Our university group maps rough ground and tunnels with small six-legged walking robots that we build for our own experiments.
We need a new one that students can assemble, repair and reprogram.

1. Volume: five a year.
2. Terrain: while walking, the body clears 50 mm stones. A front foot can feel the top of a 100 mm step. Every leg reports its contact with the ground.
3. Passage: it walks through an opening 600 mm wide and 300 mm high.
4. Mass: at most 3.5 kg with battery. It carries another 0.3 kg of instruments on top.
5. Endurance: 25 minutes of walking with all sensors on, from our three-cell packs (11.1 V, 5.2 Ah, 104 to 110 long, 35 wide, up to 48 mm high, XT60 plug). Packs are changed without tools.
6. Cameras: a RealSense T265 (108 x 24.5 x 12.5 mm, 163 degree view, unobstructed by its housing) and a D435 (90 x 25 x 25 mm), both at least 180 mm above the ground when walking. Their factory cables stay uncut.
7. Also aboard: our computer board (66 x 56 mm, 5 V, 4 A, two USB-A sockets), our USB radio modem (50 x 16 x 14 mm) and a light for dark tunnels.
8. Stopping: one button takes power from the legs while the computer runs on. Resetting it must not start any movement.
9. Surroundings: dry, dusty, up to 25 °C.
10. Handling: people will snatch it up by the top of its body. Nothing may come off at 2 g.
11. Repair: a broken leg is exchanged with hand tools in 15 minutes.
12. Cost: a middle-priced research tool. Spend on function, not on looks.
13. Means: a university workshop with milling, turning, sheet work, an electronics bench and desktop printers (bed 250 x 210 mm), plus the usual outside suppliers for cutting, moulding, casting and circuit boards.

---

**What a foot has to carry**

I budget 2.7 kg for the robot, so with payload it weighs 3.0 kg, or 29.4 N. The gait decides how many feet share that. In the walking stance each foot stands 72 mm from its hip axis and moves 20 mm either way. The lift axis lies 42 mm out, so the lever is 30 mm at mid-stride and at most 36 mm, at one end of the stride.

- Four feet down: 29.4 / 4 = 7.4 N each. That asks 0.22 N m of the lift joint at mid-stride and 0.26 at that end.
- Uneven sharing, 10 N on one foot: 10 x 36 mm = 0.36 N m for a moment.
- Three feet down: the lone middle foot takes about 12.8 N, or 0.38 N m at mid-stride and 0.46 at that end.

The chosen servo gives 1.39 N m at stall and 0.28 N m rated at 11.1 V. The robot therefore lifts two legs at a time. A three-foot gait isn't in the model yet; the servos' warming under it has to be measured first.

**Choices that shape the walker**

| Question | Taken | Rejected | Why |
|---|---|---|---|
| Axes per leg | three | two | With a fixed radius of 72 mm, a 40 mm stride scrapes each foot 2.8 mm sideways |
| Sensing the ground | bus servos that report position and load | hobby servos and foot switches | Switches need wires past the knee to the feet |
| Battery | above the floor plate | slung below | The plate's underside walks at 65 mm; even a pack on its side, 35 mm high, would leave 30 |
| Camera support | neck from the floor plate, braced by the hull | mast on the deck | The deck is a thin plate on four screws |
| Floor plate | two pieces, half-lapped | one piece | About 308 mm long, against a 250 mm bed |

**Eighteen joints from one servo**

All joints use the Dynamixel AX-12A. One spare then fits everywhere, and three-wire leads chain each leg.

- Swing: upright axis, 45 degrees each way on the middle legs and 60 on the rear; the front legs turn 60 back and 30 forward.
- Lift: 42 mm out and 2 mm lower, from 90 degrees down to 92 up.
- Knee: 77 mm on, 150 degrees of travel.

The femur is simply two servos tail to tail, 2 x 38.5 = 77 mm, held by two ladder plates. From the knee to the foot's tip is 141 mm. Raising a foot by 20 mm at mid-stride turns the lift joint from 46 to 82 degrees. In a quarter of a second that is 144 deg/s, against 327 available.

Every fork holds its servo on both sides: four M2 screws in the horn, and a flanged acetal bush opposite. A 4 N sideways drag at the foot's tip, 141 mm from the knee, becomes 4 x 141 / 45 = 13 N at each cheek. A one-sided horn would put the whole 0.56 N m on the servo's plastic bush. At stall each horn screw carries 1.39 / (4 x 0.008) = 43 N. On 2 x 4 mm of cheek that is 5.4 MPa.

**A body that holds its hips top and bottom**

The corner hips sit on a 242 x 130 mm rectangle and point out at 45 degrees. The middle hips are 210 mm apart. Each hip servo is bolted to a tongue of the 4 mm floor plate, and lugs of the upper shell hold its tail 32 mm higher. The servo case thus works as a spacer between two skins.

The shell has two parts, a band round the battery and a hull round the computer. Two hooked lugs above and two screwed ears below join them.

**Battery, lid and being picked up**

The bay is 114 mm long. A 10 mm foam cushion takes up the difference between packs of 104 and 110 mm, and a strap holds the pack down. A 48 mm pack clears the lid by 2 mm.

Three hooked links hold the lid and two light snaps steady it. At 2 g the load is 59 N. If the two front links took all of it, each would bear 30 N over 4.8 mm2 beside its window, or 6 MPa.

The instruments ride on the lid, because plugs and the cable coil take much of the deck's room. Four M3 inserts, 50 x 40 mm apart, stand 1 mm above the ridge. Instruments up to 100 mm wide and 68 mm high leave the stop button free and stay below the head's top. A hand that grabs them at 2 g pulls 59 / 4 = 15 N on each insert if all share evenly; a one-sided pull belongs in the lifting test. They come off with the lid at every pack change, so their leads need a plug, and they share the lid's 0.3 mm of play.

**Cameras above the knees**

The neck lifts the D435's centre to 206 mm when walking. The T265's front sits 1 mm behind the bezel's face. With 12.5 mm to the window's edge, 171 degrees stay free. The uncut cables are coiled and tied behind the head.

**Materials and processes**

At five robots a year no mould pays. Printed PETG lets the laboratory replace a broken leg piece itself.

| Pieces | Material | Process | What it asks of the shape |
|---|---|---|---|
| Frames, band, lid, hull, guards, neck, head, bezel, neck cover, computer mount, battery bar | PETG | filament printing | a flat face to print on; 2 to 3 mm shell walls |
| Coxae, tibiae | PETG | filament printing, pivot bores reamed | no support on running faces |
| Femur plates | PETG | filament printing, solid | flat, 2.5 mm |
| Latch and catch links | PETG | filament printing, flat | spring along the layers |
| Deck | aluminium 5052-H32 | laser cutting, tumbling | flat, 1.5 mm |
| Hub board | FR4 | etched and soldered | reachable through the tray |
| Pad, cushion | foam | cut from sheet | flat |

Servos, cameras, computer, lamp, radio, regulator, switches, rubber feet and fasteners are bought.

**Power and the stop circuit**

The pack feeds a 25 A fuse on the hub board, then a main switch at the tail, which feeds the rest of the board. The highest steady load is 12.2 A: 5.2 / 12.2 = 0.43 h. Walking takes about 8 A, or 39 minutes.

A relay feeds the legs and holds itself in. The stop button opens its coil, so a reset starts nothing; a separate start button pulls it in again. The computer's supply bypasses the relay.

Each leg has a 2 A slow fuse on the hub board, for a steady load of 1.5 A at most. A 5 A fuse would carry a stalled leg's 4.2 A without end, through plugs made for 3 A. At 4.2 / 2 = 2.1 times its rating the smaller one opens within two minutes, yet it outlasts the quarter second of a move.

Each leg has one lead from the hub, a loop past the hip tied to the hip guard, and a short lead between the femur's servos. Nothing crosses the knee.

**Building it and changing a leg**

1. Join the floor plates; fit hub, regulator and switch.
2. Build six legs on the bench, then bolt them and the computer to the floor.
3. Lower the band and hull on from above; fit guards and deck.
4. Add the head and neck, then battery and lid.

A leg comes off with its hip servo after eight M2 screws (two through the guard, two in the tail, four below), one cable tie and one plug.

**Check against the brief**

| Need | Verdict |
|---|---|
| Five a year | met; no tooling |
| 50 mm stones | met; 59 mm under the hip forks' screw heads |
| 100 mm step | met; a front foot reaches 130 mm up, 223 mm from its hip axis |
| Ground contact | to be tested; one encoder step, 0.29 degrees, is 0.7 mm at the foot |
| 600 x 300 mm opening | met; about 470 x 255 mm |
| 3.5 kg | met by estimate, 2.7 kg; dense prints could bring it to 3.1 |
| 0.3 kg payload | fixing met, by four M3 threads on the lid; to be tested: a lift servo peaks at 0.36 N m against 0.28 rated; if it overheats, the feet must stand closer in |
| 25 minutes | met by calculation; at 8 A they take 3.3 of the 5.2 Ah |
| Tool-free pack change | met; finger tabs, strap and plug |
| Cameras | met; 206 mm for the lower one, 171 degrees free |
| Computer, radio, light | places met; the computer has a mount, the lamp is screwed and the radio taped into the neck. The cameras fill both USB-A sockets, so the group must say whether its board has two USB headers for radio and bus adapter; if not, a USB hub must be added |
| Stop button | met by the circuit; the legs have no brakes, so the body sinks |
| Dust | to be tested; the servos are unsealed |
| 25 °C | to be tested; the regulator warms by 2.7 W / (12 W/m2K x 0.0086 m2) = 26 K over the body's air, which the 20 W computer heats too; its PETG seat softens at 70 °C |
| Lifting at 2 g | to be tested; 6 MPa in the links |
| Leg exchange | to be timed |
| Cost | not costed; the parts list must be priced, the eighteen servos first |

Three more points stay open. At 3.1 kg plus payload, the mean load at the stride's worse end is 8.3 N x 36 mm = 0.30 N m, just over the servo's rating. At that mass the feet must come in from 72 to 68 mm, for 8.3 N x 32 mm = 0.27 N m. A fully stalled leg draws 4.2 A through a 3 A plug until the servos shut down. Should they fail to, the plug takes twice its rated heat for up to two minutes, until the leg's fuse opens; the hub board needs a quicker cut-off for each leg. Only the controller's limits keep the front legs off the neck; the front hips need a mechanical stop.

design.py (build123d, millimetres) builds the pieces and their assembly, and ends with product, the parts list, where each made piece names the folder of its shop programs. Its other words: bodies: what moves as one, the first standing still; joins: how the copies of a body hold; joints: a tree, each at 0 in the pose drawn; flexible: thin and springy; cables: drawn only; order: each copy with the way it comes from, and how far; show: about six seconds of the product at work; yearly: how many are made in a year; spec: the ratings, loads, sizes and flows of such a product; drives: what moves each axis; tools: tool points with their payload; balances: it walks, flies, swims or balances; harnesses: wires and cables with their ends, holds and runs, cut to length. Part 1 of 3:

FILE: design.py
"""Six-legged research walker: 18 bus servos, printed body and legs, a head with two cameras. The head looks along +x."""
from math import acos, atan2, cos, degrees, hypot, radians, sin

from build123d import *


# Holes for standard parts
M2_CLEAR, M3_CLEAR, M2_HEAD_ROOM, M2_HEAD_H = 2.3, 3.4, 4.4, 1.6
INSERT_D, INSERT_L, INSERT_HOLE, BOSS_D = 4, 4, 7, 9  # M3 heat-set insert
TAP_PILOT, TAP_CLEAR, TAP_DEPTH, TAP_BOSS_D = 1.9, 2.5, 7.5, 6  # 2.2 screw for plastics
WALL, LEAD_IN, MOUTH = 2, 0.5, 0.3
TIE_SLOT, TIE_PITCH, TIE_EYE = (3.4, 1.8), 5, (7, 3, 5)  # for cable ties 2.5 wide

# Servo, Dynamixel AX-12A: z along the output, x toward the tail
SERVO_NOSE, SERVO_TAIL, SERVO_W, SERVO_CORE_W = 11.5, 38.5, 32, 24
FLANGE_Z, FLANGE_T, RAIL_T = 16, 2, 5
FLANGE_ROW, FLANGE_HOLES = 13.5, (6.5, 14.5, 22.5, 30.5)
TAIL_HOLES = [(36, -8), (36, 8)]
HUMP_W, HUMP_END, HUMP_Z = 20.6, 33, 19
HORN_D, HORN_T, HORN_PCD, SHAFT_D = 22, 4.2, 16, 8
IDLER_D, IDLER_SEAT, IDLER_END, IDLER_THREAD = 7.8, 19.5, 20.3, 7
WASHER_D, WASHER_T = 13, 0.9
CAP_D, CAP_T, CAP_SLEEVE, CAP_FLOOR = 11, 1.3, 4.4, 2
COVER_TONGUE, COVER_TONGUE_Z = (0.6, 10, 5), -7.6
SOCKET_X, SOCKET_Y, SOCKET_Z = 18.5, 5.1, 16.5  # two Molex SPOX sockets in the idler face
NUT_T, NUT_POCKET, NUT_PLAY = 1.6, (3.96, 5.2), 0.1  # each slot grips an M2 nut by its flats, over a ledge
CASE_SCREWS, CASE_SCREW_L = [(3 - SERVO_NOSE, y, FLANGE_Z - M2_HEAD_H) for y in (-9, 9)], 25

# Legs
COXA, FEMUR = 42, 2 * SERVO_TAIL
SHIN_OFFSET, SHIN_DROP = 40, 125.5  # from the knee to the centre of the foot's ball
HIP_Z, LIFT_Z = 63, 61
FORK_IN, CHEEK_T, IDLER_BORE, HORN_BORE = 20.5, 4, 8, 6
FORK_OUT = FORK_IN + CHEEK_T
COXA_EYE_R, WEB_FROM, WEB_TO = 11, 17.5, 23
TIBIA_EYE_R, TIBIA_SLOPE, ELBOW_R, SHIN_W, SHIN_END = 12, 23, 32, 18, 103
TIBIA_BACK = [(-5, -10.9), (10, -19), (22, -31), (27, -50), (28.5, -77)]
FORK_SLANT, FORK_BEND, FORK_ROOT, SHIN_T, TIBIA_BLEND = 39, 29, 98, 10, 1
FORK_OUTSIDE, FORK_INSIDE = [(41, 21.5), (54, 15.5), (69, 9.8), (85, 6)], [(40, 17.6), (53, 11.2), (68, 5.4), (89, 0.9)]
SHIN_SEAM, SEAM_FROM = 1.2, 76
FOOT_D, FOOT_MOUTH, FOOT_BORE = 18, (23, 18), 11
PEG_D, PEG_L, BARB_H, BARB_L, BARBS = 12, 24, 0.4, 2, (8, 16)
PLATE_T, PLATE_STRIP, PLATE_L, PLATE_BAR = 2.5, 5.8, 55, 10
FEMUR_SCREWS = {"lift": [(14.5, 1), (30.5, 1), (22.5, -1), (30.5, -1)],  # flange hole, outer (1) or inner (-1) row
                "knee": [(22.5, 1), (30.5, 1), (14.5, -1), (30.5, -1)]}

# Hips and stance: x, y, the way the hip points, its swing, then heading, femur above level and shin off plumb as it stands
HIP_X, HIP_Y, MID_Y = 121, 65, 105
LEGS = {"right rear": (-HIP_X, -HIP_Y, -135, (-195, -75), -137, 87, -5.5),
        "right middle": (0, -MID_Y, -90, (-135, -45), -131, 91, -6),
        "right front": (HIP_X, -HIP_Y, -45, (-105, -15), -79, 91, 14),
        "left rear": (-HIP_X, HIP_Y, 135, (75, 195), 76, 90, -6),
        "left middle": (0, MID_Y, 90, (45, 135), 102, 88, -5.8),
        "left front": (HIP_X, HIP_Y, 45, (15, 105), 96, 89, -6)}
LIFT_RANGE, KNEE_RANGE = (-90, 92), (-8, 142)  # femur from level; shin from lying along the femur
# The ranges are the controller's: it opens the knee as the femur drops, and keeps the front legs off the neck

# Hip guard, about the hip's axis, from the servo's upper flange
GUARD_BACK, GUARD_FOOT_T, GUARD_EAVE, GUARD_TOP = -39.2, 3, 17, 38
GUARD_PLAN = [(GUARD_BACK, 16.5), (-13, 26), (9, 24.5), (14, 22)]  # the raised femur swings round its front corners
GUARD_CROWN, GUARD_APEX = (-16, 10.5, 35), (-35, 0, GUARD_TOP)
GUARD_FACETS = [(GUARD_CROWN, (-13, 26, 19), (9.5, 26, 19)), (GUARD_CROWN, (9.5, 26, 19), (14, 22.5, 18.2)),
                (GUARD_CROWN, (14, 22.5, 18.2), (14, 0, 18.2)), (GUARD_CROWN, (-16, 0, 35), GUARD_APEX),
                ((GUARD_BACK, 16.5, 23), (GUARD_BACK, 0, 36), (-30, 13, 32.5))]
GUARD_LEG = [(GUARD_BACK, 14), (GUARD_BACK, 16.5), (-15, 21.5), (-15, 19)]
GUARD_TIE = Pos(-15, 19, 11) * Rot(0, 0, 55)  # where the hip's lead leaves, under the eave

# Body: x and half width at each corner of the plan
BODY_END, BODY_HALF, BULGE_HALF, SPLIT_X, SPLIT_GAP = 110, 51, 65, 35, 0.3
REAR_PLAN = [(-BODY_END, 20), (-79, BODY_HALF), (-SPLIT_X, BODY_HALF), (-21, BULGE_HALF), (21, BULGE_HALF), (SPLIT_X, BODY_HALF)]
FRONT_PLAN = [(SPLIT_X - 5, BODY_HALF), (79, BODY_HALF), (BODY_END, 20)]
FLOOR_T, FLOOR_Z, BAND_Z, SEAM_Z = 4, HIP_Z - FLANGE_Z, HIP_Z + FLANGE_Z, 105
FLOOR_HALF, TONGUE_W, TONGUE_END = 46, 34, 2.5
FLOOR_PLAN = [(-BODY_END, 22), (-86, FLOOR_HALF), (-36, FLOOR_HALF), (-17, BULGE_HALF), (17, BULGE_HALF), (36, FLOOR_HALF),
              (86, FLOOR_HALF), (106, 26), (178, 26)]
FLOOR_WINDOWS = [[(-45, 9), (-45, 26), (-78, 26), (-69, 9)], [(53, 9), (77, 9), (77, 28), (53, 28)]]
BAND_POSTS, HULL_POSTS = [(-39, -38), (-39, 38)], [(44, -34), (44, 34)]
LAP, LAP_SCREWS = (24, 51), [(31, -34), (31, 34), *HULL_POSTS]  # the floor is longer than the printer's bed
TRAY_T, LUG_T, LUG_W, LUG_END = 2.4, 4, 21.4, 33.3
NOTCH_W, NOTCH_H, NOTCH_END = 9, 16, 54  # way of each leg's lead
HATCH_X, HATCH_W = -39, 58  # plugs, fuses and the hub's screws are reached through the tray
RIDGE_H, RIDGE_X = 59, (-59, 10)
INSTRUMENT_SEATS, INSTRUMENT_Z = [(x, y) for x in (-50, 0) for y in (-20, 20)], RIDGE_H + 1  # M3 threads on the lid, just above its ridge
LID_FACETS = [((0, 0, RIDGE_H), (9, 0, RIDGE_H), (0, 43, 40)), ((0, 43, 40), (9, 43, 40), (0, BULGE_HALF, 15)),
              ((RIDGE_X[0], 0, RIDGE_H), (-BODY_END, 0, 19), (-BODY_END, 20, 19)),
              ((-BODY_END, 20, 19), (-79, BODY_HALF, 19), (-71, 43, 40)),
              ((RIDGE_X[1], 0, RIDGE_H), (SPLIT_X, 0, 27), (SPLIT_X, 20, 27))]
DETENTS = [(-56, -BODY_HALF, -90), (-56, BODY_HALF, 90)]  # x, y, the way it faces
CATCHES = [(-BODY_END, 0, 180), (28, -58, -45), (28, 58, 45)]
LATCH_W, LATCH_L, LATCH_T, LATCH_SCREWS, STUD_Z, STUD_D, STUD_H = 8, 27, 1.2, (4, 13), -7, 3.4, 0.8  # heights from the seam
CATCH_Z, CATCH_W, CATCH_H, CATCH_PLAY, CATCH_BAR, TAB_L, TAB_OUT = -14, 3, 1.8, 0.3, 3, 4.5, 4.5  # barb and finger tab
GUIDE_W, GUIDE_D, GUIDE_PITCH, GUIDE_RISE, GUIDE_TAPER, GUIDE_PLAY = 4, 5, 12, 15, 2.5, 0.3  # ribs that locate the lid
SPLICE_IN, SPLICE_T = 38, 4.3  # flanges between band and hull
SPLICE_X, SPLICE_Z, SPLICE_LIP, SPLICE_PLAY = 28.5, 100.6, 3, 0.15  # a lug of the hull hooks over a column of the band
SPLICE_SCREWS = [(SPLICE_X, side * (SPLICE_IN + BOSS_D / 2)) for side in (-1, 1)]
POD_PLAN = [(-79, BODY_HALF - WALL), (-SPLIT_X, BODY_HALF - WALL), (-SPLIT_X, 75), (-44, 84), (-66, 84), (-79, 71)]  # on the left flank
POD_T, STOP_AT, START_AT, POD_TIE = 3, (-51, 69), (-70, 61), (-22, 51)  # its two buttons face up, where no leg reaches
HULL_BACK = SPLIT_X + SPLIT_GAP
RIM_W = 13  # ledge inside the hull's nose
DECK_Z, DECK_T, DECK_HALF, DECK_BACK, DECK_END, SHOULDER_Z = 123.4, 1.5, 41, 38, 99, 106
DECK_PLAN = [(DECK_BACK, DECK_HALF), (89, DECK_HALF), (DECK_END, 31)]
DECK_SCREWS = [(44, -26), (44, 26), (88, -35), (88, 35)]
DECK_SLOT, DECK_SLOT_SIZE, GROMMET_T = (89, 14), (26, 12), 1  # way of the lamp's and the radio's leads
PROW_W, PROW_T, PROW_FLANGE, PROW_SCREWS = 30, 7, 6, [(-10, 104), (10, 104)]
TRAP_FLATS, TRAP_DEPTH = 5.8, 2  # for an M3 nut

# Neck and head: y and height on their back faces
NECK_X, NECK_D, NECK_W, NECK_WALL, NECK_SOLE, NECK_TOP = 149, 29, 90, 3, 7, 5.5
NECK_FEET, HEAD_FEET = [(8, -9), (8, 9), (22, -9), (22, 9)], [(12, -20), (12, 20)]
COVER_SCREWS = [(y, z) for y in (-24, 24) for z in (3.5, 113)]
HEAD_Z, HEAD_H, HEAD_D, HEAD_RIGHT, HEAD_LEFT, HEAD_BACK, HEAD_WALL, HEAD_CORNER = 163, 70, 28, -57, 52, 2.6, 2.5, 5.5
HEAD_SLOTS, HEAD_SLOT_SIZE = [(y, z) for y in (-18, 18) for z in (12.5, 30.5)], (21, 3.2)
HEAD_VENTS, HEAD_VENT_D = [(-32, 22.5), (-40, 22.5), (-48, 22.5), (-40, 14), (-48, 14), (36, 22.5)], 4.5
RIB_W, RIB_H, RIB_SPAN = 7, 4.4, (25.5, 46)
TIE_MOUNT, TIE_SCREW_Z, TIE_BOSS_H, TIE_Z = (8, 19, 1.5), 21, 2.6, 11
NECK_EARS, NECK_EAR_W, NECK_EAR_T = [(-31, 4), (31, 4)], 8, 2.4
BEZEL_T, BEZEL_LEFT, BEZEL_SCREWS = 3, 44, [(-24, 4.5), (24, 4.5), (0, 37)]  # the screws' heads are out of the fisheyes' view
TRACKER, TRACKER_Z, TRACKER_PITCH = (12.5, 108, 24.5), 54.5, 50  # RealSense T265 on two M3
DEPTH_CAMERA, DEPTH_Z, DEPTH_PITCH, TRIPOD_D = (25, 90, 25), 21.5, 45, 6.35  # RealSense D435; its 1/4-20 screw enters 4.5 (ISO 1222)
TRIPOD_X = DEPTH_CAMERA[0] - 14.9  # the D435's tripod thread lies 14.9 behind its front
TRACKER_RECESS = 1  # behind the bezel's face, which leaves 171 degrees free for the T265's 163
TRACKER_BACK = HEAD_D + BEZEL_T - TRACKER_RECESS - TRACKER[0]
FISHEYES, FISHEYE_D, BAY_PLAY = (-41, 23), 13, 0.3
DEPTH_WINDOW, BEZEL_BRIDGE = (80, 22), (4, 0.8)
FENDER_D, FENDER_T = 12, 1
LAMP, LAMP_Z, LAMP_SCREWS = (25, 72, 24), 119.5, [(-31, 110.5), (31, 110.5)]
NECK_TIE, LAMP_TIE = (6, 149), (-32, 150)  # camera cable on the left wall, lamp's lead inside the back
RADIO, RADIO_AT, RADIO_SLOT = (14, 50, 16), (-16, 63), (-36, 95)

# Electrics
BATTERY, PAD_T, STRAP_X, STRAP_W, STRAP_T = (106, 35, 44), 2, -56, 20, 1.5
BAY_BACK, BAY_L, CUSHION_T = -94, 114, 10  # the bay takes packs 104 to 110 long and up to 48 high
BATTERY_X = BAY_BACK + BATTERY[0] / 2
PAD_L, PAD_X, BATTERY_STOP, REAR_STOP_T = 52, -67, (4, 30, 14), 11
BAR_X, BAR_W, BAR_PITCH, LEDGE_L, LEDGE_T = BAY_BACK + BAY_L, 10, 66, 18, 3
BAR_SCREWS = [(BAR_X + BAR_W / 2, side * BAR_PITCH / 2) for side in (-1, 1)]
INLET, INLET_FLANGE, INLET_PITCH, INLET_AT = (16, 8.5, 12), (34, 12, 2), 25, (-14, -35)  # panel XT60, its mouth level with the seam
INLET_SCREWS = [(INLET_AT[0] + side * INLET_PITCH / 2, INLET_AT[1]) for side in (-1, 1)]
HUB, HUB_AT, HUB_HOLES = (94, 56, 1.6), (3, 0, FLOOR_Z + 5), [(-34, -24), (-34, 24), (21, -22), (21, 22)]
HUB_INLET, XT60_PITCH = (INLET_AT[0] - HUB_AT[0], 24.5), 7.2  # pins of the XT60 socket that the inlet's lead plugs into
HUB_LEG_SOCKETS = {leg: (f"J{11 + k}", (-3, 11, 31)[k % 3], -22 if "right" in leg else 22) for k, leg in enumerate(LEGS)}
SWITCH, SWITCH_BEZEL, SWITCH_TABS, SWITCH_PLAY = (10.4, 28, 17), (14, 31, 2), 10, 0.2  # main switch, at the tail
STOP_D, STOP_L, STOP_HEAD_D, STOP_OUT, STOP_LUGS = 16, 16, 26, 22, 7  # mushroom button with an M16 x 1 neck
START_D, START_L, START_NECK, START_LUGS, SOLDER_LUG = 7, 13, 3, 4, (2, 0.5, 5)  # push button with an M7 x 0.75 neck
PANEL_RIB, PANEL_PITCH = (3, 11), 35
REGULATOR, REGULATOR_AT, REGULATOR_FINS = (50, 30, 18), (0, -46), (7, 5, 8)  # pitch, gap and height of its fins
REGULATOR_PITCH, REGULATOR_THREAD, REGULATOR_FOOT = 36, 6, 2
REGULATOR_SCREWS = [(REGULATOR_AT[0] + side * REGULATOR_PITCH / 2, REGULATOR_AT[1]) for side in (-1, 1)]
ADAPTER, ADAPTER_AT = (38, 18, 14.6), (-22, 35)
EAR_T, EAR_OUT, EAR_BOSS_H = 1.5, 3, 3.6
COMPUTER, COMPUTER_X, COMPUTER_Z = (1.6, 66, 56), 72, 93
COMPUTER_HOLES = [(y, z) for y in (-29.5, 29.5) for z in (-24.5, 24.5)]
MOUNT_X, MOUNT_T, MOUNT_FEET = 76, 5, [(88, -10), (88, 10)]
MOUNT_TIE = (7, 117.5)  # eye for the lamp's lead, under the deck's grommet
USB_X, USB_Y, USB_PLUG = (59.5, 68), -5, (8, 16, 9)  # twin USB-A socket and its angled plugs
USB_SHELL, USB_GRIP = (4.5, 12), 0.05  # USB-A shell, and how far the socket's springs give

# Coil of spare cable: it leans from the deck against the head
COIL = Plane((103, -7, 156), x_dir=(0.83, 0, 0.36), z_dir=(-0.36, -0.42, 0.83)).location
LAMP_COIL = COIL * Pos(6.5, 2)  # the lamp's lead has smaller turns, which lie against the others on the head's side
COIL_OUT, COIL_H, CAMERA_CABLE_D, COIL_TIE_D = 48, 20, 4, 1.5
COMMON_TIES, CAMERA_TIES, LAMP_TIES = (-20, 50), (83, 160, 264), (205,)  # degrees round the coil

X, Y, Z = Vector(1, 0, 0), Vector(0, 1, 0), Vector(0, 0, 1)
FLIP, FORWARD, BACKWARD = Rot(180, 0, 0), Rot(0, 90, 0), Rot(0, -90, 0)
ON_FLOOR = (Align.CENTER, Align.CENTER, Align.MIN)
HANGING = (Align.CENTER, Align.CENTER, Align.MAX)
FROM_BACK = (Align.MIN, Align.CENTER, Align.CENTER)
FROM_LEFT = (Align.MIN, Align.CENTER)
HIPS = {leg: Pos(x, y) * Rot(0, 0, way) for leg, (x, y, way, *_) in LEGS.items()}
FRONT_HIPS = [hip for leg, hip in HIPS.items() if "front" in leg]
BAND_HIPS = [hip for leg, hip in HIPS.items() if "front" not in leg]
TONGUE_SCREWS = [(x, y) for x in FLANGE_HOLES[1::2] for y in (-FLANGE_ROW, FLANGE_ROW)]
GUARD_SCREWS = [(FLANGE_HOLES[-1], y) for y in (-FLANGE_ROW, FLANGE_ROW)]
DETENT_FACES, CATCH_FACES = ([Pos(x, y) * Rot(0, 0, way) * Plane.YZ.location for x, y, way in latches] for latches in (DETENTS, CATCHES))
LATCH_FACES = DETENT_FACES + CATCH_FACES
SWITCH_PLACE, STOP_PLACE, START_PLACE = Pos(-BODY_END, 0, HIP_Z) * BACKWARD, Pos(*STOP_AT, SEAM_Z), Pos(*START_AT, SEAM_Z)


def both_sides(half):
    """A whole outline from its half on +y."""
    return [(x, -y) for x, y in half] + half[::-1]


def ears(unit, at=(0, 0)):
    """The two screw holes of a small unit, at opposite corners."""
    return [(at[0] + end * (unit[0] / 2 + EAR_OUT), at[1] + end * (unit[1] / 2 - EAR_OUT)) for end in (-1, 1)]


def faceted(plan, bottom, top, facets, inset=0):
    """An upright prism cut by facets, each through three points and mirrored across the middle; with inset, the room inside."""
    with BuildPart() as prism:
        with BuildSketch(Plane.XY.offset(bottom)):
            Polygon(*both_sides(plan), align=None)
            if inset:
                offset(amount=-inset, kind=Kind.INTERSECTION)
        extrude(amount=top - bottom)
        for corners in facets:
            for side in (1, -1):
                a, b, c = (Vector(x, side * y, z) for x, y, z in corners)
                out = (b - a).cross(c - a).normalized()
                out = out if out.Z > 0 else -out
                if side > 0 or abs(out.Y) > 1e-6:
                    split(bisect_by=Plane(a - out * inset, z_dir=out), keep=Keep.BOTTOM)
    return prism.part


# ---------------------------------------------------------------- Leg pieces

def drill_fork(horn_side):
    """Both cheeks of a fork; the plane lies midway, with z toward the horn. AX-12A horn: four M2 on a 16 circle."""
    with BuildSketch(horn_side.offset(FORK_IN)) as holes:
        Circle(HORN_BORE / 2)
        with PolarLocations(HORN_PCD / 2, 4):
            Circle(M2_CLEAR / 2)
    extrude(holes.sketch, CHEEK_T, mode=Mode.SUBTRACT)
    with Locations(horn_side.reverse().offset(FORK_OUT)):
        CounterSinkHole(IDLER_BORE / 2, IDLER_BORE / 2 + LEAD_IN, CHEEK_T, 90)


def fork_mouth(tip, inward):
    """Widens the sketch of a fork's gap to a lead-in at the tips of its cheeks."""
    Polygon(*both_sides(sorted([(tip, FORK_IN + LEAD_IN), (tip + 3 * LEAD_IN * inward, FORK_IN)])), align=None)


def coxa(hand):
    """Cross fork: level cheeks round the hip servo, upright cheeks round the lift servo. The horn is on +y for hand 1."""
    drop = LIFT_Z - HIP_Z
    with BuildPart() as part:
        with BuildSketch():
            Circle(COXA_EYE_R)
            Polygon(*both_sides([(-3, 10.5), (WEB_FROM - 4, 16), (WEB_FROM, FORK_IN), (WEB_TO - 1, FORK_OUT), (WEB_TO, FORK_OUT)]), align=None)
        extrude(amount=FORK_OUT, both=True)
        split(bisect_by=Plane((WEB_TO, 0, -FORK_IN), z_dir=(-1, 0, 1)))  # bevel under the heel
        with BuildSketch(Plane.XZ):
            with BuildLine():
                gusset = ThreePointArc((WEB_TO, FORK_OUT), (WEB_TO + 7, drop + 16), (COXA, drop + COXA_EYE_R))
                eye = ThreePointArc(gusset @ 1, (COXA + COXA_EYE_R, drop), (COXA, drop - COXA_EYE_R))
                heel = Spline(eye @ 1, (WEB_TO + 10, drop - 14.5), (WEB_TO + 3, drop - 18.5), (WEB_TO, drop - 18.5))
                Line(heel @ 1, gusset @ 0)
            make_face()
        extrude(amount=FORK_OUT, both=True)
        with BuildSketch(Plane.XZ):
            with Locations((WEB_FROM - COXA, 0)):
                RectangleRounded(COXA, 2 * FORK_IN, 1.5, align=FROM_LEFT)
            fork_mouth(-COXA_EYE_R, 1)
        extrude(amount=FORK_OUT, both=True, mode=Mode.SUBTRACT)
        with BuildSketch():
            with Locations((WEB_TO, 0)):
                RectangleRounded(COXA, 2 * FORK_IN, 1, align=FROM_LEFT)
            fork_mouth(COXA + COXA_EYE_R, -1)
        extrude(amount=FORK_OUT, both=True, mode=Mode.SUBTRACT)
        drill_fork(Plane.XY.reverse())
        drill_fork(Plane((COXA, 0, drop), x_dir=(1, 0, 0), z_dir=(0, hand, 0)))
    return part.part


def make_right_coxa():
    return coxa(1)


def make_left_coxa():
    return coxa(-1)


def tibia(hand):
    """Two cheeks that span the knee servo, bend down at an elbow and sweep together into the foot's peg."""
    front, slope = SHIN_OFFSET + SHIN_W / 2, radians(TIBIA_SLOPE)
    crown = (TIBIA_EYE_R * sin(slope), TIBIA_EYE_R * cos(slope))
    elbow = (front, (TIBIA_EYE_R - front * sin(slope)) / cos(slope))
    with BuildPart() as part:
        with BuildSketch(Plane.XZ) as side:
            with BuildLine():
                shin = Polyline(crown, elbow, (front, -SHIN_END), (front - SHIN_W, -SHIN_END))
                Spline(*TIBIA_BACK, shin @ 1)
                ThreePointArc(TIBIA_BACK[0], (-TIBIA_EYE_R, 0), crown)
            make_face()
            fillet(side.vertices().sort_by_distance(elbow)[0], ELBOW_R)
        extrude(amount=FORK_OUT + 1, both=True)
        with BuildSketch(Plane.XY.rotated((0, FORK_SLANT, 0))):
            with BuildLine():
                outside = Spline((FORK_BEND, FORK_OUT), *FORK_OUTSIDE, (FORK_ROOT, SHIN_T / 2), tangents=[(1, 0), (1, 0)])
                inside = Spline((FORK_BEND, FORK_IN), *FORK_INSIDE, tangents=[(1, 0), (1, -0.3)])
                crotch = TangentArc(inside @ 1, (FORK_INSIDE[-1][0] + 1, 0), tangent=inside % 1)
                tip = -TIBIA_EYE_R - LEAD_IN
                Polyline(outside @ 0, (tip, FORK_OUT), (tip, FORK_IN + LEAD_IN), (tip + 4 * LEAD_IN, FORK_IN), inside @ 0)
                Polyline(outside @ 1, (SHIN_DROP, SHIN_T / 2), (SHIN_DROP, 0), crotch @ 1)
            make_face()
            mirror(about=Plane.XZ)
        extrude(amount=SHIN_END, both=True, mode=Mode.INTERSECT)
        flanks = part.faces().filter_by(lambda face: face.normal_at().Y * face.center().Y > 1)
        edges = [edge for flank in flanks for edge in flank.edges() if edge.center().Z > 1 - SHIN_END]
        fillet([edge for edge in edges if edges.count(edge) == 1], TIBIA_BLEND)  # round the rim of each cheek
        with BuildSketch(Plane.XY.offset(-SHIN_END)), Locations((front, 0), (front - SHIN_W, 0)):  # the cheeks' seam runs on into the foot
            RegularPolygon(SHIN_SEAM, 4)
        extrude(amount=SHIN_END - SEAM_FROM, mode=Mode.SUBTRACT)
        with Locations((SHIN_OFFSET, 0, -SHIN_END)):
            Cylinder(PEG_D / 2, PEG_L, align=HANGING)
            with Locations(*[(0, 0, -down) for down in BARBS]):
                Cone(PEG_D / 2, PEG_D / 2 + BARB_H, BARB_L, align=HANGING)
        chamfer(part.edges().sort_by(Axis.Z)[0], 2 * LEAD_IN)
        drill_fork(Plane((0, 0, 0), x_dir=(cos(slope), 0, -sin(slope)), z_dir=(0, hand, 0)))
    return part.part


def make_right_tibia():
    return tibia(1)


def make_left_tibia():
    return tibia(-1)


def make_femur_plate():
    """Ladder plate that lies on the flanges of two servos, tail to tail."""
    with BuildPart() as part:
        with BuildSketch():
            with Locations((0, FLANGE_ROW), (0, -FLANGE_ROW)):
                SlotOverall(PLATE_L, PLATE_STRIP)
            Rectangle(PLATE_BAR, 2 * FLANGE_ROW)
            for x in FLANGE_HOLES[1:]:
                with GridLocations(FEMUR - 2 * x, 2 * FLANGE_ROW, 2, 2):
                    Circle(M2_CLEAR / 2, mode=Mode.SUBTRACT)
        extrude(amount=PLATE_T)
    return part.part


def make_hip_guard():
    """Faceted hood over the hip servo's plugs; a slit on each side lets the driver down to its screw."""
    leg_front = GUARD_LEG[-1][0]
    with BuildPart() as legs:
        with BuildSketch():
            Polygon(*GUARD_LEG[::-1], align=None)
        extrude(amount=GUARD_EAVE + 5.5)
        with BuildSketch():
            Polygon((GUARD_BACK, LUG_W / 2 + 0.3), (leg_front, LUG_W / 2 + 0.3), GUARD_LEG[2], GUARD_LEG[1], align=None)
        extrude(amount=GUARD_FOOT_T)
        split(bisect_by=Plane((leg_front, 0, GUARD_EAVE), z_dir=(1, 0, -0.35)), keep=Keep.BOTTOM)
        with BuildSketch(GUARD_TIE * Pos(0, WALL, -WALL)):  # eye for the tie of the hip's lead
            RectangleRounded(TIE_SLOT[0] + 3 * WALL, TIE_SLOT[1] + 2 * WALL, 1.5)
        extrude(amount=-WALL)
        with Locations(GUARD_TIE * Pos(0, WALL, -WALL)):
            Box(*TIE_SLOT, 4 * WALL, mode=Mode.SUBTRACT)
        mirror(about=Plane.XZ)
    with BuildPart() as part:
        add(faceted(GUARD_PLAN, GUARD_EAVE, GUARD_TOP + 1, GUARD_FACETS))
        add(faceted(GUARD_PLAN, GUARD_EAVE - 5, GUARD_TOP, GUARD_FACETS, WALL), mode=Mode.SUBTRACT)
        add(legs.part)
        for x, y in GUARD_SCREWS:
            with BuildSketch(Plane.XY.offset(GUARD_FOOT_T)):
                SlotCenterPoint((-x, 2 * y), (-x, y), M2_HEAD_ROOM)
            extrude(amount=GUARD_TOP, mode=Mode.SUBTRACT)
            with Locations((-x, y)):
                Hole(M2_CLEAR / 2)
    return part.part


# ---------------------------------------------------------------- Body pieces

def add_bosses(spots, base, height, d=BOSS_D, bore=INSERT_D, depth=INSERT_HOLE):
    """Upright bosses, bored from their tops."""
    with Locations(*[(x, y, base + height) for x, y in spots]):
        Cylinder(d / 2, height, align=HANGING)
        Cylinder(bore / 2, depth, align=HANGING, mode=Mode.SUBTRACT)
        Cone(bore / 2, bore / 2 + MOUTH, MOUTH, align=HANGING, mode=Mode.SUBTRACT)


def add_hip_lugs(hips):
    """Two lugs over each hip servo's tail flange, and between them a notch for the leg's lead."""
    with Locations(*hips):
        with Locations((-LUG_END, 0)):
            Box(SERVO_TAIL + WALL + 0.5 - LUG_END, LUG_W, LUG_T, align=(Align.MAX, Align.CENTER, Align.MIN))
        Box(2 * NOTCH_END, NOTCH_W, NOTCH_H, align=ON_FLOOR, mode=Mode.SUBTRACT)
        with Locations(*[(-x, y) for x, y in TAIL_HOLES]):
            Cylinder(M2_CLEAR / 2, LUG_T, align=ON_FLOOR, mode=Mode.SUBTRACT)


def add_splice_flanges(thickness):
    """A flange inside each wall, where band and hull meet face to face."""
    with BuildSketch(Plane.YZ.offset(HULL_BACK)) as flanges:
        with Locations((SPLICE_IN, TRAY_T)):
            Rectangle(BODY_HALF - SPLIT_GAP - SPLICE_IN, SEAM_Z - BAND_Z - TRAY_T, align=Align.MIN)
        mirror(about=Plane.YZ)
    extrude(flanges.sketch, thickness, dir=X)


def add_tie_eye(place):
    """A bridge that stands on a face, for a tie round a lead that runs along its x."""
    with Locations(place):
        Box(*TIE_EYE, align=ON_FLOOR)
        Box(TIE_SLOT[0], TIE_EYE[1], TIE_SLOT[1], align=ON_FLOOR, mode=Mode.SUBTRACT)


def cut_tie_slots(place, wall):
    """Two slots through the wall behind a face, for a tie round a lead that runs along its x."""
    with Locations(place), GridLocations(0, TIE_PITCH, 1, 2):
        Box(*TIE_SLOT, wall, align=HANGING, mode=Mode.SUBTRACT)


def floor_plate(mode):
    """The floor, with a tongue under each hip servo and a nose under the neck; z = 0 is its upper face.
    It parts at a half lap: INTERSECT gives the front, SUBTRACT the rear."""
    with BuildPart() as part:
        with BuildSketch():
            Polygon(*both_sides(FLOOR_PLAN), align=None)
            with Locations(*HIPS.values()):
                with Locations((-TONGUE_END, 0)):
                    RectangleRounded(NOTCH_END, TONGUE_W, 2, align=(Align.MAX, Align.CENTER))
                Circle(HORN_D / 2 + LEAD_IN, mode=Mode.SUBTRACT)
                Rectangle(2 * LUG_END, HUMP_W + 0.6, mode=Mode.SUBTRACT)
            for corners in FLOOR_WINDOWS:
                mirror(Polygon(*corners, align=None, mode=Mode.SUBTRACT), Plane.XZ, mode=Mode.SUBTRACT)
            with Locations(*[(NECK_X + x, y) for x, y in NECK_FEET], *MOUNT_FEET):
                Circle(M3_CLEAR / 2, mode=Mode.SUBTRACT)
        extrude(amount=-FLOOR_T)
        with Locations(*HIPS.values()), Locations(*[Pos(-x, y, -FLOOR_T) * FLIP for x, y in TONGUE_SCREWS]):
            CounterBoreHole(M2_CLEAR / 2, M2_HEAD_ROOM / 2, M2_HEAD_H)  # sunk, for the coxa to pass
        with BuildSketch(Plane.XZ), Locations((LAP[0], -FLOOR_T), (LAP[1], 0)):
            Rectangle(NECK_X + NECK_D, FLOOR_T, align=FROM_LEFT)
        extrude(amount=MID_Y, both=True, mode=mode)
        with Locations(*LAP_SCREWS):
            Hole(M3_CLEAR / 2)
    return part.part


def make_front_frame():
    return floor_plate(Mode.INTERSECT)


def make_frame():
    """Rear of the floor, with the shell's posts, the seats of hub and regulator, and the main switch's panel."""
    with BuildPart() as part:
        add(floor_plate(Mode.SUBTRACT))
        add_bosses(BAND_POSTS + HULL_POSTS, 0, BAND_Z - FLOOR_Z)
        with Locations(*[(x, y, -FLOOR_T / 2) for x, y in LAP_SCREWS]):
            Cylinder(BOSS_D / 2, INSERT_HOLE, align=ON_FLOOR)
            Hole(INSERT_D / 2, INSERT_HOLE)
        add_bosses([(HUB_AT[0] + x, y) for x, y in HUB_HOLES], 0, HUB_AT[2] - FLOOR_Z, d=8)
        with Locations(*REGULATOR_SCREWS):
            Cylinder(BOSS_D / 2, REGULATOR_FOOT, align=ON_FLOOR)
            Hole(M3_CLEAR / 2)
        with Locations(Pos(0, 0, -FLOOR_Z) * SWITCH_PLACE):  # two ribs back the panel
            Box(2 * FLANGE_Z, PANEL_PITCH + PANEL_RIB[0], WALL, align=HANGING)
            with GridLocations(0, PANEL_PITCH, 1, 2):
                Box(2 * FLANGE_Z, *PANEL_RIB, align=HANGING)
            Box(SWITCH[0] + SWITCH_PLAY, SWITCH[1] + SWITCH_PLAY, WALL, align=HANGING, mode=Mode.SUBTRACT)
    return part.part


def make_band():
    """Lower part of the grey shell; its floor is the battery's tray, and a pod on its left flank carries the stop and start buttons."""
    height = SEAM_Z - BAND_Z
    with BuildPart() as part:
        add(faceted(REAR_PLAN, 0, height, []))
        chamfer(part.edges().group_by(Axis.Z)[-1], LEAD_IN)
        add(faceted(REAR_PLAN, TRAY_T, height, [], WALL), mode=Mode.SUBTRACT)
        with Locations((SPLIT_X, 0, TRAY_T)):  # open toward the front hull
            Box(3 * WALL, 2 * FLOOR_HALF, height, align=ON_FLOOR, mode=Mode.SUBTRACT)
        add_splice_flanges(-SPLICE_T)
        seat, reach = SPLICE_Z - BAND_Z, HULL_BACK - SPLICE_X + BOSS_D / 2
        with Locations(*[(HULL_BACK - reach / 2, y, seat) for _, y in SPLICE_SCREWS]):  # columns under the hull's lugs
            Box(reach, BOSS_D, seat, align=HANGING)
            Box(reach, BOSS_D, height, align=ON_FLOOR, mode=Mode.SUBTRACT)
        with Locations(*[(x, y, seat) for x, y in SPLICE_SCREWS]):
            CounterSinkHole(INSERT_D / 2, INSERT_D / 2 + MOUTH, INSERT_HOLE, 90)
        with BuildSketch() as pod:  # open below
            Polygon(*POD_PLAN, align=None)
        extrude(amount=height)
        with BuildSketch():
            add(pod.sketch)
            offset(amount=-WALL, kind=Kind.INTERSECTION)
        extrude(amount=height - POD_T, mode=Mode.SUBTRACT)
        for at, neck in ((STOP_AT, STOP_D), (START_AT, START_D)):
            with Locations((*at, height)):
                CounterSinkHole(neck / 2 + 0.2, neck / 2 + 0.2 + MOUTH, POD_T, 90)
        with Locations(DETENT_FACES[1] * Pos(0, height)):  # the left latch link passes through the pod's top
            Box(LATCH_W + 4 * LEAD_IN, 2 * POD_T, LATCH_T + WALL, align=ON_FLOOR, mode=Mode.SUBTRACT)
        cut_tie_slots(Pos(*POD_TIE, TRAY_T), TRAY_T)
        add_hip_lugs(BAND_HIPS)
        with BuildSketch():  # ears on the hull's posts
            for x, y in HULL_POSTS:
                SlotCenterPoint((SPLIT_X, y), (x, y), BOSS_D)
        extrude(amount=TRAY_T)
        with BuildSketch():
            with Locations((HATCH_X, 0)):
                RectangleRounded(3 * SPLIT_X, HATCH_W, 3, align=FROM_LEFT)
            with Locations((STRAP_X, 0)), GridLocations(0, BATTERY[1] + STRAP_T, 1, 2):
                RectangleRounded(STRAP_W + 2, STRAP_T + 1.5, 1)
            with Locations(*BAND_POSTS, *HULL_POSTS):
                Circle(M3_CLEAR / 2)
            with Locations((INLET_AT[0], -HATCH_W / 2)):  # way of the inlet's wires
                RectangleRounded(INLET[0], 20, 2)
        extrude(amount=TRAY_T, mode=Mode.SUBTRACT)
        add_bosses(ears(ADAPTER, ADAPTER_AT) + BAR_SCREWS, TRAY_T, EAR_BOSS_H, TAP_BOSS_D, TAP_PILOT, EAR_BOSS_H + TRAY_T)
        add_bosses(INLET_SCREWS, TRAY_T, height - TRAY_T - INLET_FLANGE[2], d=8)
        with Locations((BAY_BACK, 0, TRAY_T)):  # keeps the battery off the lid's rear slope
            Box(REAR_STOP_T, *BATTERY_STOP[1:], align=(Align.MAX, Align.CENTER, Align.MIN))
        chamfer(part.edges().sort_by_distance((BAY_BACK, 0, TRAY_T + BATTERY_STOP[2]))[0], 2 * LEAD_IN)
        with Locations(*DETENT_FACES), Locations((0, height + STUD_Z)):
            Cone(STUD_D / 2, STUD_D / 2 - STUD_H, STUD_H, align=ON_FLOOR)
        with BuildSketch(*[face * Plane.ZY.location for face in CATCH_FACES]), Locations((0, height)):  # barbs: a long ramp, square below
            Polygon((0, CATCH_Z), (CATCH_H, CATCH_Z), (CATCH_H, CATCH_Z + 1.5), (0, STUD_Z), align=None)
        extrude(amount=CATCH_W / 2, both=True)
        with BuildSketch(*[face * Plane.ZY.offset(side * GUIDE_PITCH / 2).location for face in LATCH_FACES for side in (-1, 1)]):
            inner, outer, top = -WALL - GUIDE_D, -WALL - GUIDE_PLAY, height + GUIDE_RISE
            Polygon((inner, 0), (-WALL / 2, 0), (-WALL / 2, height), (outer, height), (outer, top - 2 * GUIDE_TAPER),
                    (outer - GUIDE_TAPER, top), (inner, top), align=None)
        extrude(amount=GUIDE_W / 2, both=True)
    return part.part


def make_lid():
    """Faceted roof over the battery, with four seats for instruments; z = 0 is the seam."""
    with BuildPart() as part:
        add(faceted(REAR_PLAN, 0, RIDGE_H + 1, LID_FACETS))
        chamfer(part.edges().group_by(Axis.Z)[0], LEAD_IN)
        add_bosses(INSTRUMENT_SEATS, INSTRUMENT_Z - 2 * INSERT_HOLE, 2 * INSERT_HOLE)  # the hollow trims them flush with the ceiling
        add(faceted(REAR_PLAN, 0, RIDGE_H, LID_FACETS, WALL), mode=Mode.SUBTRACT)
        with Locations(*LATCH_FACES), Locations(*[(0, z) for z in LATCH_SCREWS]):
            Hole(M2_CLEAR / 2, WALL)
    return part.part


def make_latch_link():
    """Screwed to the lid; its lowest hole springs over a stud of the band, and about 5 N pull it off the stud's 45 degree flank."""
    with BuildPart() as part:
        with BuildSketch():
            with Locations((0, (LATCH_SCREWS[-1] + STUD_Z) / 2)):
                RectangleRounded(LATCH_W, LATCH_L, 3)
            with Locations(*[(0, z) for z in LATCH_SCREWS]):
                Circle(M2_CLEAR / 2, mode=Mode.SUBTRACT)
            with Locations((0, STUD_Z)):
                Circle(STUD_D / 2 + 0.1, mode=Mode.SUBTRACT)
        extrude(amount=LATCH_T)
    return part.part


def make_catch_link():
    """Screwed to the lid; its window hooks under a barb of the band until a finger pulls the tab out, the rear one first.
    The three stand round the centre of mass, so the robot can be lifted by its lid: at 2 g a front link bears 30 N, 6 MPa."""
    top, knee = (LATCH_SCREWS[-1] + STUD_Z + LATCH_L) / 2, CATCH_Z - CATCH_PLAY - CATCH_BAR
    with BuildPart() as part:
        with BuildSketch(Plane.YZ):
            Polygon((top, 0), (top, LATCH_T), (knee + LEAD_IN, LATCH_T), (knee + LEAD_IN - TAB_L, TAB_OUT + LATCH_T),
                    (knee - TAB_L, TAB_OUT + LATCH_T), (knee - TAB_L, TAB_OUT), (knee, 0), align=None)
        extrude(amount=LATCH_W / 2, both=True)
        with BuildSketch():
            with Locations((0, top)):
                RectangleRounded(LATCH_W, top - knee + TAB_L, 3, align=(Align.CENTER, Align.MAX))
            with Locations(*[(0, z) for z in LATCH_SCREWS]):
                Circle(M2_CLEAR / 2, mode=Mode.SUBTRACT)
            with Locations((0, (CATCH_Z + STUD_Z) / 2)):
                RectangleRounded(CATCH_W + 2 * LEAD_IN, STUD_Z - CATCH_Z + 2 * CATCH_PLAY, LEAD_IN, mode=Mode.SUBTRACT)
        extrude(amount=TAB_OUT + LATCH_T, mode=Mode.INTERSECT)
    return part.part


def make_front_hull():
    """Shell round the computer, with seats for the deck and a prow that braces the neck."""
    height, shoulder = DECK_Z - BAND_Z, SHOULDER_Z - BAND_Z
    slopes = [((0, BODY_HALF, shoulder), (9, BODY_HALF, shoulder), (0, DECK_HALF, height)),
              ((BODY_END, 0, shoulder), (BODY_END, 9, shoulder), (DECK_END, 0, height))]
    with BuildPart() as part:
        add(faceted(FRONT_PLAN, 0, height, slopes))
        add(faceted(FRONT_PLAN, 0, height, slopes, WALL), mode=Mode.SUBTRACT)
        split(bisect_by=Plane.YZ.offset(HULL_BACK))
        split(bisect_by=Plane((HULL_BACK, 0, shoulder), z_dir=(height - shoulder, 0, HULL_BACK - DECK_BACK)))  # room for the lid to tilt
        add_splice_flanges(HULL_POSTS[0][0] + BOSS_D / 2 - HULL_BACK)
        # Two hooked lugs above and the ears on the posts below carry the body's twist, 70 N each on three feet
        with BuildSketch(*[Plane.XZ.offset(y) for _, y in SPLICE_SCREWS]), Locations((0, SPLICE_Z - BAND_Z)):
            hook = SPLICE_X - BOSS_D / 2 - SPLICE_PLAY
            Polygon((HULL_BACK, 0), (HULL_BACK, LUG_T), (hook - SPLICE_LIP, LUG_T), (hook - SPLICE_LIP, -SPLICE_LIP),
                    (hook - 2 * LEAD_IN, -SPLICE_LIP), (hook, 2 * LEAD_IN - SPLICE_LIP), (hook, 0), align=None)
        extrude(amount=BOSS_D / 2 - SPLIT_GAP, both=True)
        with Locations(*[(x, y, SPLICE_Z - BAND_Z) for x, y in SPLICE_SCREWS]):
            Hole(M3_CLEAR / 2, LUG_T)
        with Locations((DECK_BACK, 0, height - 4)):
            Box(3, 2 * DECK_HALF, 8, align=FROM_BACK)
        add_bosses(DECK_SCREWS, height - 8, 8, depth=8)
        with BuildSketch():  # a ledge backs the hips' lugs and the prow, as the tray does in the band
            nose = both_sides(FRONT_PLAN[1:])
            Polygon(*nose, align=None)
            with Locations((-RIM_W, 0)):
                Polygon(*nose, align=None, mode=Mode.SUBTRACT)
        extrude(amount=PROW_T)
        add_hip_lugs(FRONT_HIPS)
        with BuildSketch(Plane.XY.offset(TRAY_T)):  # ears that lie on the band's
            x, y = HULL_POSTS[1]
            with Locations((x, y)):
                Circle(BOSS_D / 2)
                Rectangle(BOSS_D, BODY_HALF - y, align=(Align.CENTER, Align.MIN))
                Circle(M3_CLEAR / 2, mode=Mode.SUBTRACT)
            mirror(about=Plane.XZ)
        extrude(amount=TRAY_T)
        with BuildSketch(Plane.XZ) as prow:
            flange, top = NECK_X - PROW_FLANGE, PROW_SCREWS[0][1] + 5 - BAND_Z
            Polygon((BODY_END, 0), (NECK_X, 0), (NECK_X, top), (flange, top), (flange, PROW_T), (BODY_END, PROW_T), align=None)
            fillet(prow.vertices().sort_by_distance((flange, PROW_T))[0], 8)
        extrude(amount=PROW_W / 2, both=True)
        with Locations(Plane.YZ.offset(NECK_X)), Locations(*[(y, z - BAND_Z) for y, z in PROW_SCREWS]):
            Hole(M3_CLEAR / 2, PROW_FLANGE)
        with BuildSketch(Plane.YZ.offset(flange)), Locations((0, -BAND_Z)), Locations(*PROW_SCREWS):
            RegularPolygon(TRAP_FLATS / 2, 6, major_radius=False, rotation=30)
        extrude(amount=TRAP_DEPTH, mode=Mode.SUBTRACT)
    return part.part


def make_deck():
    with BuildPart() as part:
        with BuildSketch() as outline:
            Polygon(*both_sides(DECK_PLAN), align=None)
            fillet(outline.vertices(), 1.5)
            with Locations(*DECK_SCREWS):
                Circle(M3_CLEAR / 2, mode=Mode.SUBTRACT)
            with Locations((sum(USB_X) / 2, USB_Y)):
                RectangleRounded(2 * USB_PLUG[0] + 2, USB_PLUG[1] + 1.5, 1, mode=Mode.SUBTRACT)
            with Locations(DECK_SLOT):
                SlotOverall(*DECK_SLOT_SIZE, rotation=90, mode=Mode.SUBTRACT)
        extrude(amount=DECK_T)
    return part.part


def make_computer_mount():
    """Upright frame that carries the computer with its USB sockets under the deck."""
    middle = COMPUTER_Z - FLOOR_Z
    with BuildPart() as part:
        with BuildSketch(Plane.YZ):
            Rectangle(COMPUTER[1], middle + COMPUTER[2] / 2, align=(Align.CENTER, Align.MIN))
            with Locations((0, INSERT_HOLE)):
                RectangleRounded(COMPUTER[1] - 14, middle + 14, 4, align=(Align.CENTER, Align.MIN), mode=Mode.SUBTRACT)
        extrude(amount=MOUNT_T)
        Box(17, 32, INSERT_HOLE, align=(Align.MIN, Align.CENTER, Align.MIN))
        with Locations(*[(x - MOUNT_X, y) for x, y in MOUNT_FEET]):
            Hole(INSERT_D / 2, INSERT_HOLE)
        add_tie_eye(Pos(MOUNT_T, MOUNT_TIE[0], MOUNT_TIE[1] - FLOOR_Z) * FORWARD)
        stand_off = MOUNT_X - COMPUTER_X - COMPUTER[0]
        with Locations(Plane.YZ.offset(-stand_off)), Locations(*[(y, middle + z) for y, z in COMPUTER_HOLES]):
            Cylinder(TAP_BOSS_D / 2, stand_off, align=ON_FLOOR)
            Hole(TAP_PILOT / 2, TAP_DEPTH)
    return part.part


def make_battery_pad():
    with BuildPart() as part:
        with BuildSketch():
            RectangleRounded(PAD_L, BATTERY[1] - 3, 3)
        extrude(amount=PAD_T)
    return part.part


def make_battery_cushion():
    """Soft foam on the bar, which presses a pack of any length against the rear stop."""
    with BuildPart() as part:
        with BuildSketch():
            RectangleRounded(BATTERY_STOP[2], BATTERY_STOP[1], 1)
        extrude(amount=CUSHION_T)
    return part.part


def make_battery_bar():
    """Bridges the hatch below the battery's leads; it backs the cushion, and its ledge carries the battery's front end."""
    with BuildPart() as part:
        with BuildSketch():
            RectangleRounded(BAR_W, BAR_PITCH + 8, 2, align=FROM_LEFT)
            with Locations((-BAR_X, 0)), Locations(*BAR_SCREWS):
                Circle(TAP_CLEAR / 2, mode=Mode.SUBTRACT)
        extrude(amount=TRAY_T)
        Box(*BATTERY_STOP, align=(Align.MIN, Align.CENTER, Align.MIN))
        chamfer(part.edges().group_by(Axis.Z)[-1], 2 * LEAD_IN)
        with BuildSketch(Plane.XZ) as ledge:
            top = PAD_T - EAR_BOSS_H
            Polygon((0, 0), (0, top), (-LEDGE_L, top), (-LEDGE_L, top - LEDGE_T), (BATTERY_STOP[0], top - LEDGE_T), (BATTERY_STOP[0], 0), align=None)
            fillet(ledge.vertices().sort_by_distance((-LEDGE_L, top))[0], LEDGE_T / 2)
        extrude(amount=BATTERY_STOP[1] / 2, both=True)
    return part.part


def make_hub_board():
    with BuildPart() as part:
        with BuildSketch():
            RectangleRounded(HUB[0], HUB[1], 3)
            with Locations(*HUB_HOLES):
                Circle(1.6, mode=Mode.SUBTRACT)
        extrude(amount=HUB[2])
    return part.part


# ---------------------------------------------------------------- Neck and head

def neck_ears(base, play=0):
    """Two round-topped ears of the neck's back wall, which lie flush in the head's back."""
    with BuildSketch(Plane.YZ) as outline, Locations((0, base)), Locations(*NECK_EARS):
        Circle(NECK_EAR_W / 2 + play)
        Rectangle(NECK_EAR_W + 2 * play, NECK_EARS[0][1], align=(Align.CENTER, Align.MAX))
    return outline.sketch

def make_neck():
    """Channel, open to the front, that holds the lamp and the radio."""
    height = HEAD_Z - FLOOR_Z
    tripod = (HEAD_BACK + TRIPOD_X, 0)
    with BuildPart() as part:
        with BuildSketch():
            RectangleRounded(NECK_D, NECK_W, 1, align=FROM_LEFT)
        extrude(amount=height)
        with BuildSketch(Plane.YZ.offset(NECK_WALL)):
            with Locations((0, NECK_SOLE)):
                RectangleRounded(NECK_W - 2 * NECK_WALL, height - NECK_SOLE - NECK_TOP, 2, align=(Align.CENTER, Align.MIN))
        extrude(amount=NECK_D, mode=Mode.SUBTRACT)
        extrude(neck_ears(height), NECK_EAR_T)
        with BuildSketch(Plane.YZ), Locations((0, -FLOOR_Z)):
            with Locations(*PROW_SCREWS, *LAMP_SCREWS, *[(y, HEAD_Z + z) for y, z in NECK_EARS]):
                Circle(M3_CLEAR / 2)
            with Locations(RADIO_SLOT):
                SlotOverall(24, 10, rotation=90)
        extrude(amount=NECK_WALL, mode=Mode.SUBTRACT)
        with BuildSketch():  # inserts, and ways for the driver up to the head's screws
            with Locations(*NECK_FEET):
                Circle(INSERT_D / 2)
            with Locations(*HEAD_FEET, tripod):
                Circle(4)
        extrude(amount=NECK_SOLE, mode=Mode.SUBTRACT)
        with BuildSketch(Plane.XY.offset(height)):
            with Locations(*HEAD_FEET):
                Circle(M3_CLEAR / 2)
            with Locations(tripod):
                Circle(TRIPOD_D / 2 + 0.2)
            with Locations((18, -34)):  # way of the lamp's lead
                RectangleRounded(16, 12, 3)
        extrude(amount=-NECK_TOP, mode=Mode.SUBTRACT)
        add_tie_eye(Pos(NECK_WALL, LAMP_TIE[0], LAMP_TIE[1] - FLOOR_Z) * FORWARD)
        cut_tie_slots(Pos(NECK_TIE[0], NECK_W / 2, NECK_TIE[1] - FLOOR_Z) * Rot(-90, 0, 0), NECK_WALL)
        with Locations(Plane.YZ.offset(NECK_D)), Locations(*COVER_SCREWS):
            Hole(TAP_PILOT / 2, TAP_DEPTH)
    return part.part


def make_neck_cover():
    """Front of the neck, with the lamp's window and vents."""
    with BuildPart() as part:
        with BuildSketch(Plane.YZ):
            RectangleRounded(NECK_W, HEAD_Z - FLOOR_Z - SPLIT_GAP, 1, align=(Align.CENTER, Align.MIN))
            with Locations((0, LAMP_Z - FLOOR_Z)):
                RectangleRounded(LAMP[1] - 4, LAMP[2] - 2, 8, mode=Mode.SUBTRACT)
            with Locations((0, 40), (0, 98)), GridLocations(36, 7, 2, 3):
                SlotOverall(*HEAD_SLOT_SIZE, mode=Mode.SUBTRACT)
            with Locations(*COVER_SCREWS):
                Circle(TAP_CLEAR / 2, mode=Mode.SUBTRACT)
        extrude(amount=WALL)
    return part.part


def head_outline(left):
    with BuildSketch(Plane.YZ) as outline:
        with Locations((HEAD_RIGHT, 0)):
            Rectangle(left - HEAD_RIGHT, HEAD_H, align=Align.MIN)
        chamfer(outline.vertices().group_by(Axis.X)[0], HEAD_CORNER)
        fillet(outline.vertices(), 1)
    return outline.sketch


def make_head():
    """Camera housing with a slotted back."""
    with BuildPart() as part:
        extrude(head_outline(HEAD_LEFT), HEAD_D)
        with BuildSketch(Plane.YZ.offset(HEAD_BACK)):  # a bay for each camera
            for (_, _, high), z in ((TRACKER, TRACKER_Z), (DEPTH_CAMERA, DEPTH_Z + BAY_PLAY)):
                with Locations((HEAD_RIGHT + HEAD_WALL, z)):
                    RectangleRounded(2 * NECK_W, high + 2 * BAY_PLAY, 5, align=FROM_LEFT)
        extrude(amount=HEAD_D, mode=Mode.SUBTRACT)
        with BuildSketch():
            Polygon((10, HEAD_LEFT), (HEAD_D, BEZEL_LEFT - 8), (HEAD_D, HEAD_LEFT), align=None)
        extrude(amount=HEAD_H, mode=Mode.SUBTRACT)
        with Locations((HEAD_BACK, NECK_W / 2, 0)):  # room for the depth camera's plug
            Box(HEAD_D, HEAD_D, TRACKER_Z, align=Align.MIN, mode=Mode.SUBTRACT)
        with Locations(Plane.YZ.offset(TRACKER_BACK)), Locations((0, TRACKER_Z)), GridLocations(TRACKER_PITCH, 0, 2, 1):
            Cylinder(FENDER_D / 2, TRACKER_BACK, align=HANGING)
            Hole(M3_CLEAR / 2, TRACKER_BACK)
        with BuildSketch(Plane.YZ):
            with Locations(*HEAD_SLOTS):
                SlotOverall(*HEAD_SLOT_SIZE)
            with Locations(*HEAD_VENTS):
                Circle(HEAD_VENT_D / 2)
        extrude(amount=HEAD_BACK, mode=Mode.SUBTRACT)
        with BuildSketch(Plane.XY.offset(RIB_SPAN[0])) as rib:
            Rectangle(RIB_H, RIB_W, align=(Align.MAX, Align.CENTER))
            fillet(rib.vertices().group_by(Axis.X)[0], 2.5)
        extrude(amount=RIB_SPAN[1] - RIB_SPAN[0])
        with Locations(Pos(-TIE_BOSS_H, 0, TIE_SCREW_Z) * BACKWARD):  # seat of the coil's tie mount
            Cylinder(TIE_MOUNT[0] / 2, TIE_BOSS_H, align=HANGING)
            CounterSinkHole(INSERT_D / 2, INSERT_D / 2 + MOUTH, TIE_BOSS_H + HEAD_BACK, 90)
        extrude(neck_ears(0, BAY_PLAY), NECK_EAR_T, mode=Mode.SUBTRACT)
        with Locations(*[Pos(NECK_EAR_T, y, z) * BACKWARD for y, z in NECK_EARS]):
            CounterSinkHole(INSERT_D / 2, INSERT_D / 2 + MOUTH, INSERT_HOLE, 90)
        with BuildSketch():  # the lamp's lead comes in at the lower right corner and drops into the neck
            Polygon((0, -51), (25, -51), (25, -28), (11.5, -28), (11.5, -36), (8, -41), (0, -41), align=None)
        extrude(amount=7, mode=Mode.SUBTRACT)
        with Locations(*HEAD_FEET):
            Hole(INSERT_D / 2, INSERT_HOLE)
        with Locations((HEAD_BACK + TRIPOD_X, 0)):
            Hole(TRIPOD_D / 2 + 0.2, DEPTH_Z)
        with Locations(Plane.YZ.offset(HEAD_D)), Locations(*BEZEL_SCREWS):
            Hole(TAP_PILOT / 2, TAP_DEPTH)
    return part.part


def make_bezel():
    """Front frame of the head; the tracking camera's whole front stands in its upper window."""
    with BuildPart() as part:
        extrude(head_outline(BEZEL_LEFT), BEZEL_T)
        chamfer(part.faces().filter_by(Axis.X).edges(), LEAD_IN)
        right, high = HEAD_RIGHT + HEAD_WALL, TRACKER[2] + 2 * BAY_PLAY
        with BuildSketch(Plane.YZ):
            with Locations((0, DEPTH_Z)):
                RectangleRounded(*DEPTH_WINDOW, 6)
            with Locations((right, TRACKER_Z)):
                RectangleRounded(BEZEL_LEFT - BEZEL_BRIDGE[0] - right, high, 5, align=FROM_LEFT)
        extrude(amount=BEZEL_T, mode=Mode.SUBTRACT)
        chamfer([edge for window in part.faces().sort_by(Axis.X)[-1].inner_wires() for edge in window.edges()], MOUTH)
        with Locations((0, BEZEL_LEFT, TRACKER_Z)):  # the camera's left end passes behind a bridge
            Box(BEZEL_T - BEZEL_BRIDGE[1], BEZEL_LEFT, high, align=FROM_BACK, mode=Mode.SUBTRACT)
        with Locations(Plane.YZ), Locations(*BEZEL_SCREWS):
            Hole(TAP_CLEAR / 2)
    return part.part


# ---------------------------------------------------------------- Bought units

def make_servo_case():
    side_holes = [(x, y) for x in FLANGE_HOLES for y in (-FLANGE_ROW, FLANGE_ROW)]
    with BuildPart() as part:
        with BuildSketch(Plane.XY.offset(FLANGE_Z - RAIL_T)):
            with Locations((TONGUE_END, 0)):
                RectangleRounded(SERVO_TAIL - TONGUE_END, SERVO_W, 1.5, align=FROM_LEFT)
        extrude(amount=RAIL_T)
        with BuildSketch() as core:
            with Locations((-SERVO_NOSE, 0)):
                RectangleRounded(SERVO_NOSE + SERVO_TAIL - 0.5, SERVO_CORE_W, 3, align=FROM_LEFT)
        extrude(amount=FLANGE_Z)
        with BuildSketch(Plane.XY.offset(FLANGE_Z - RAIL_T - 1)):  # seams of the case's three parts
            add(core.sketch)
            offset(amount=-0.3, mode=Mode.SUBTRACT)
        extrude(amount=0.4, mode=Mode.SUBTRACT)
        with BuildSketch(Plane.XY.offset(FLANGE_Z - FLANGE_T)):  # nut pockets
            with Locations(*side_holes):
                Rectangle(*NUT_POCKET)
            with Locations(*TAIL_HOLES):
                Rectangle(*NUT_POCKET, rotation=90)
        extrude(amount=-NUT_T - NUT_PLAY, mode=Mode.SUBTRACT)
        with Locations(Plane.XY.offset(FLANGE_Z)), Locations(*side_holes, *TAIL_HOLES):
            Hole(1.1, FLANGE_T + RAIL_T)
        mirror(about=Plane.XY)
        with BuildSketch(Plane.XY.offset(FLANGE_Z)):  # gear cover
            RectangleRounded(HUMP_END, HUMP_W, 1.5, align=FROM_LEFT)
            Circle(HORN_D / 2 + LEAD_IN, mode=Mode.SUBTRACT)
        extrude(amount=HUMP_Z - FLANGE_Z)
        with BuildSketch(Plane.XY.offset(-HUMP_Z)):  # bottom cover
            RectangleRounded(HUMP_END, HUMP_W, 1.5, align=FROM_LEFT)
            Circle(HUMP_W / 2)
        extrude(amount=HUMP_Z - FLANGE_Z)
        Cylinder(WASHER_D / 2, IDLER_SEAT, align=HANGING)
        Cylinder(IDLER_D / 2, IDLER_END, align=HANGING)
        with Locations((0, 0, -IDLER_END)):
            Hole(1.5, IDLER_THREAD)
        with Locations((0, 0, FLANGE_Z)):
            Hole(SHAFT_D / 2, 7)
        with Locations((SOCKET_X, 0, -HUMP_Z)):
            Box(4.6, HUMP_W, 7.3, align=ON_FLOOR, mode=Mode.SUBTRACT)
        with Locations(*CASE_SCREWS):
            Box(6, 6, M2_HEAD_H, align=ON_FLOOR, mode=Mode.SUBTRACT)
            Hole(1, CASE_SCREW_L + 1)
        with Locations((22, 0, HUMP_Z)):  # seat of the rating plate
            Box(5, 16, 0.6, mode=Mode.SUBTRACT)
        with Locations((28, 0, -HUMP_Z)):  # window of the status lamp
            Box(4, 5, 1, mode=Mode.SUBTRACT)
        with Locations((-SERVO_NOSE, 0, COVER_TONGUE_Z)):  # the bottom cover's tongue in the nose
            Box(*COVER_TONGUE, mode=Mode.SUBTRACT)
    return part.part


def make_servo_horn():
    with BuildPart() as part:
        with Locations((0, 0, FORK_IN)):
            Cylinder(HORN_D / 2, HORN_T, align=HANGING)
            chamfer(part.edges().sort_by(Axis.Z)[-1], LEAD_IN)
            Cylinder(SHAFT_D / 2 - 0.03, 11, align=HANGING)
            Hole(2.6, 1.5)
            with PolarLocations(HORN_PCD / 2, 4):
                Hole(1, HORN_T)
    return part.part


def ring(outside, bore, thickness):
    with BuildPart() as part:
        Cylinder(outside / 2, thickness, align=ON_FLOOR)
        Hole(bore / 2)
    return part.part


def make_idler_washer():
    return ring(WASHER_D, IDLER_BORE, WASHER_T)
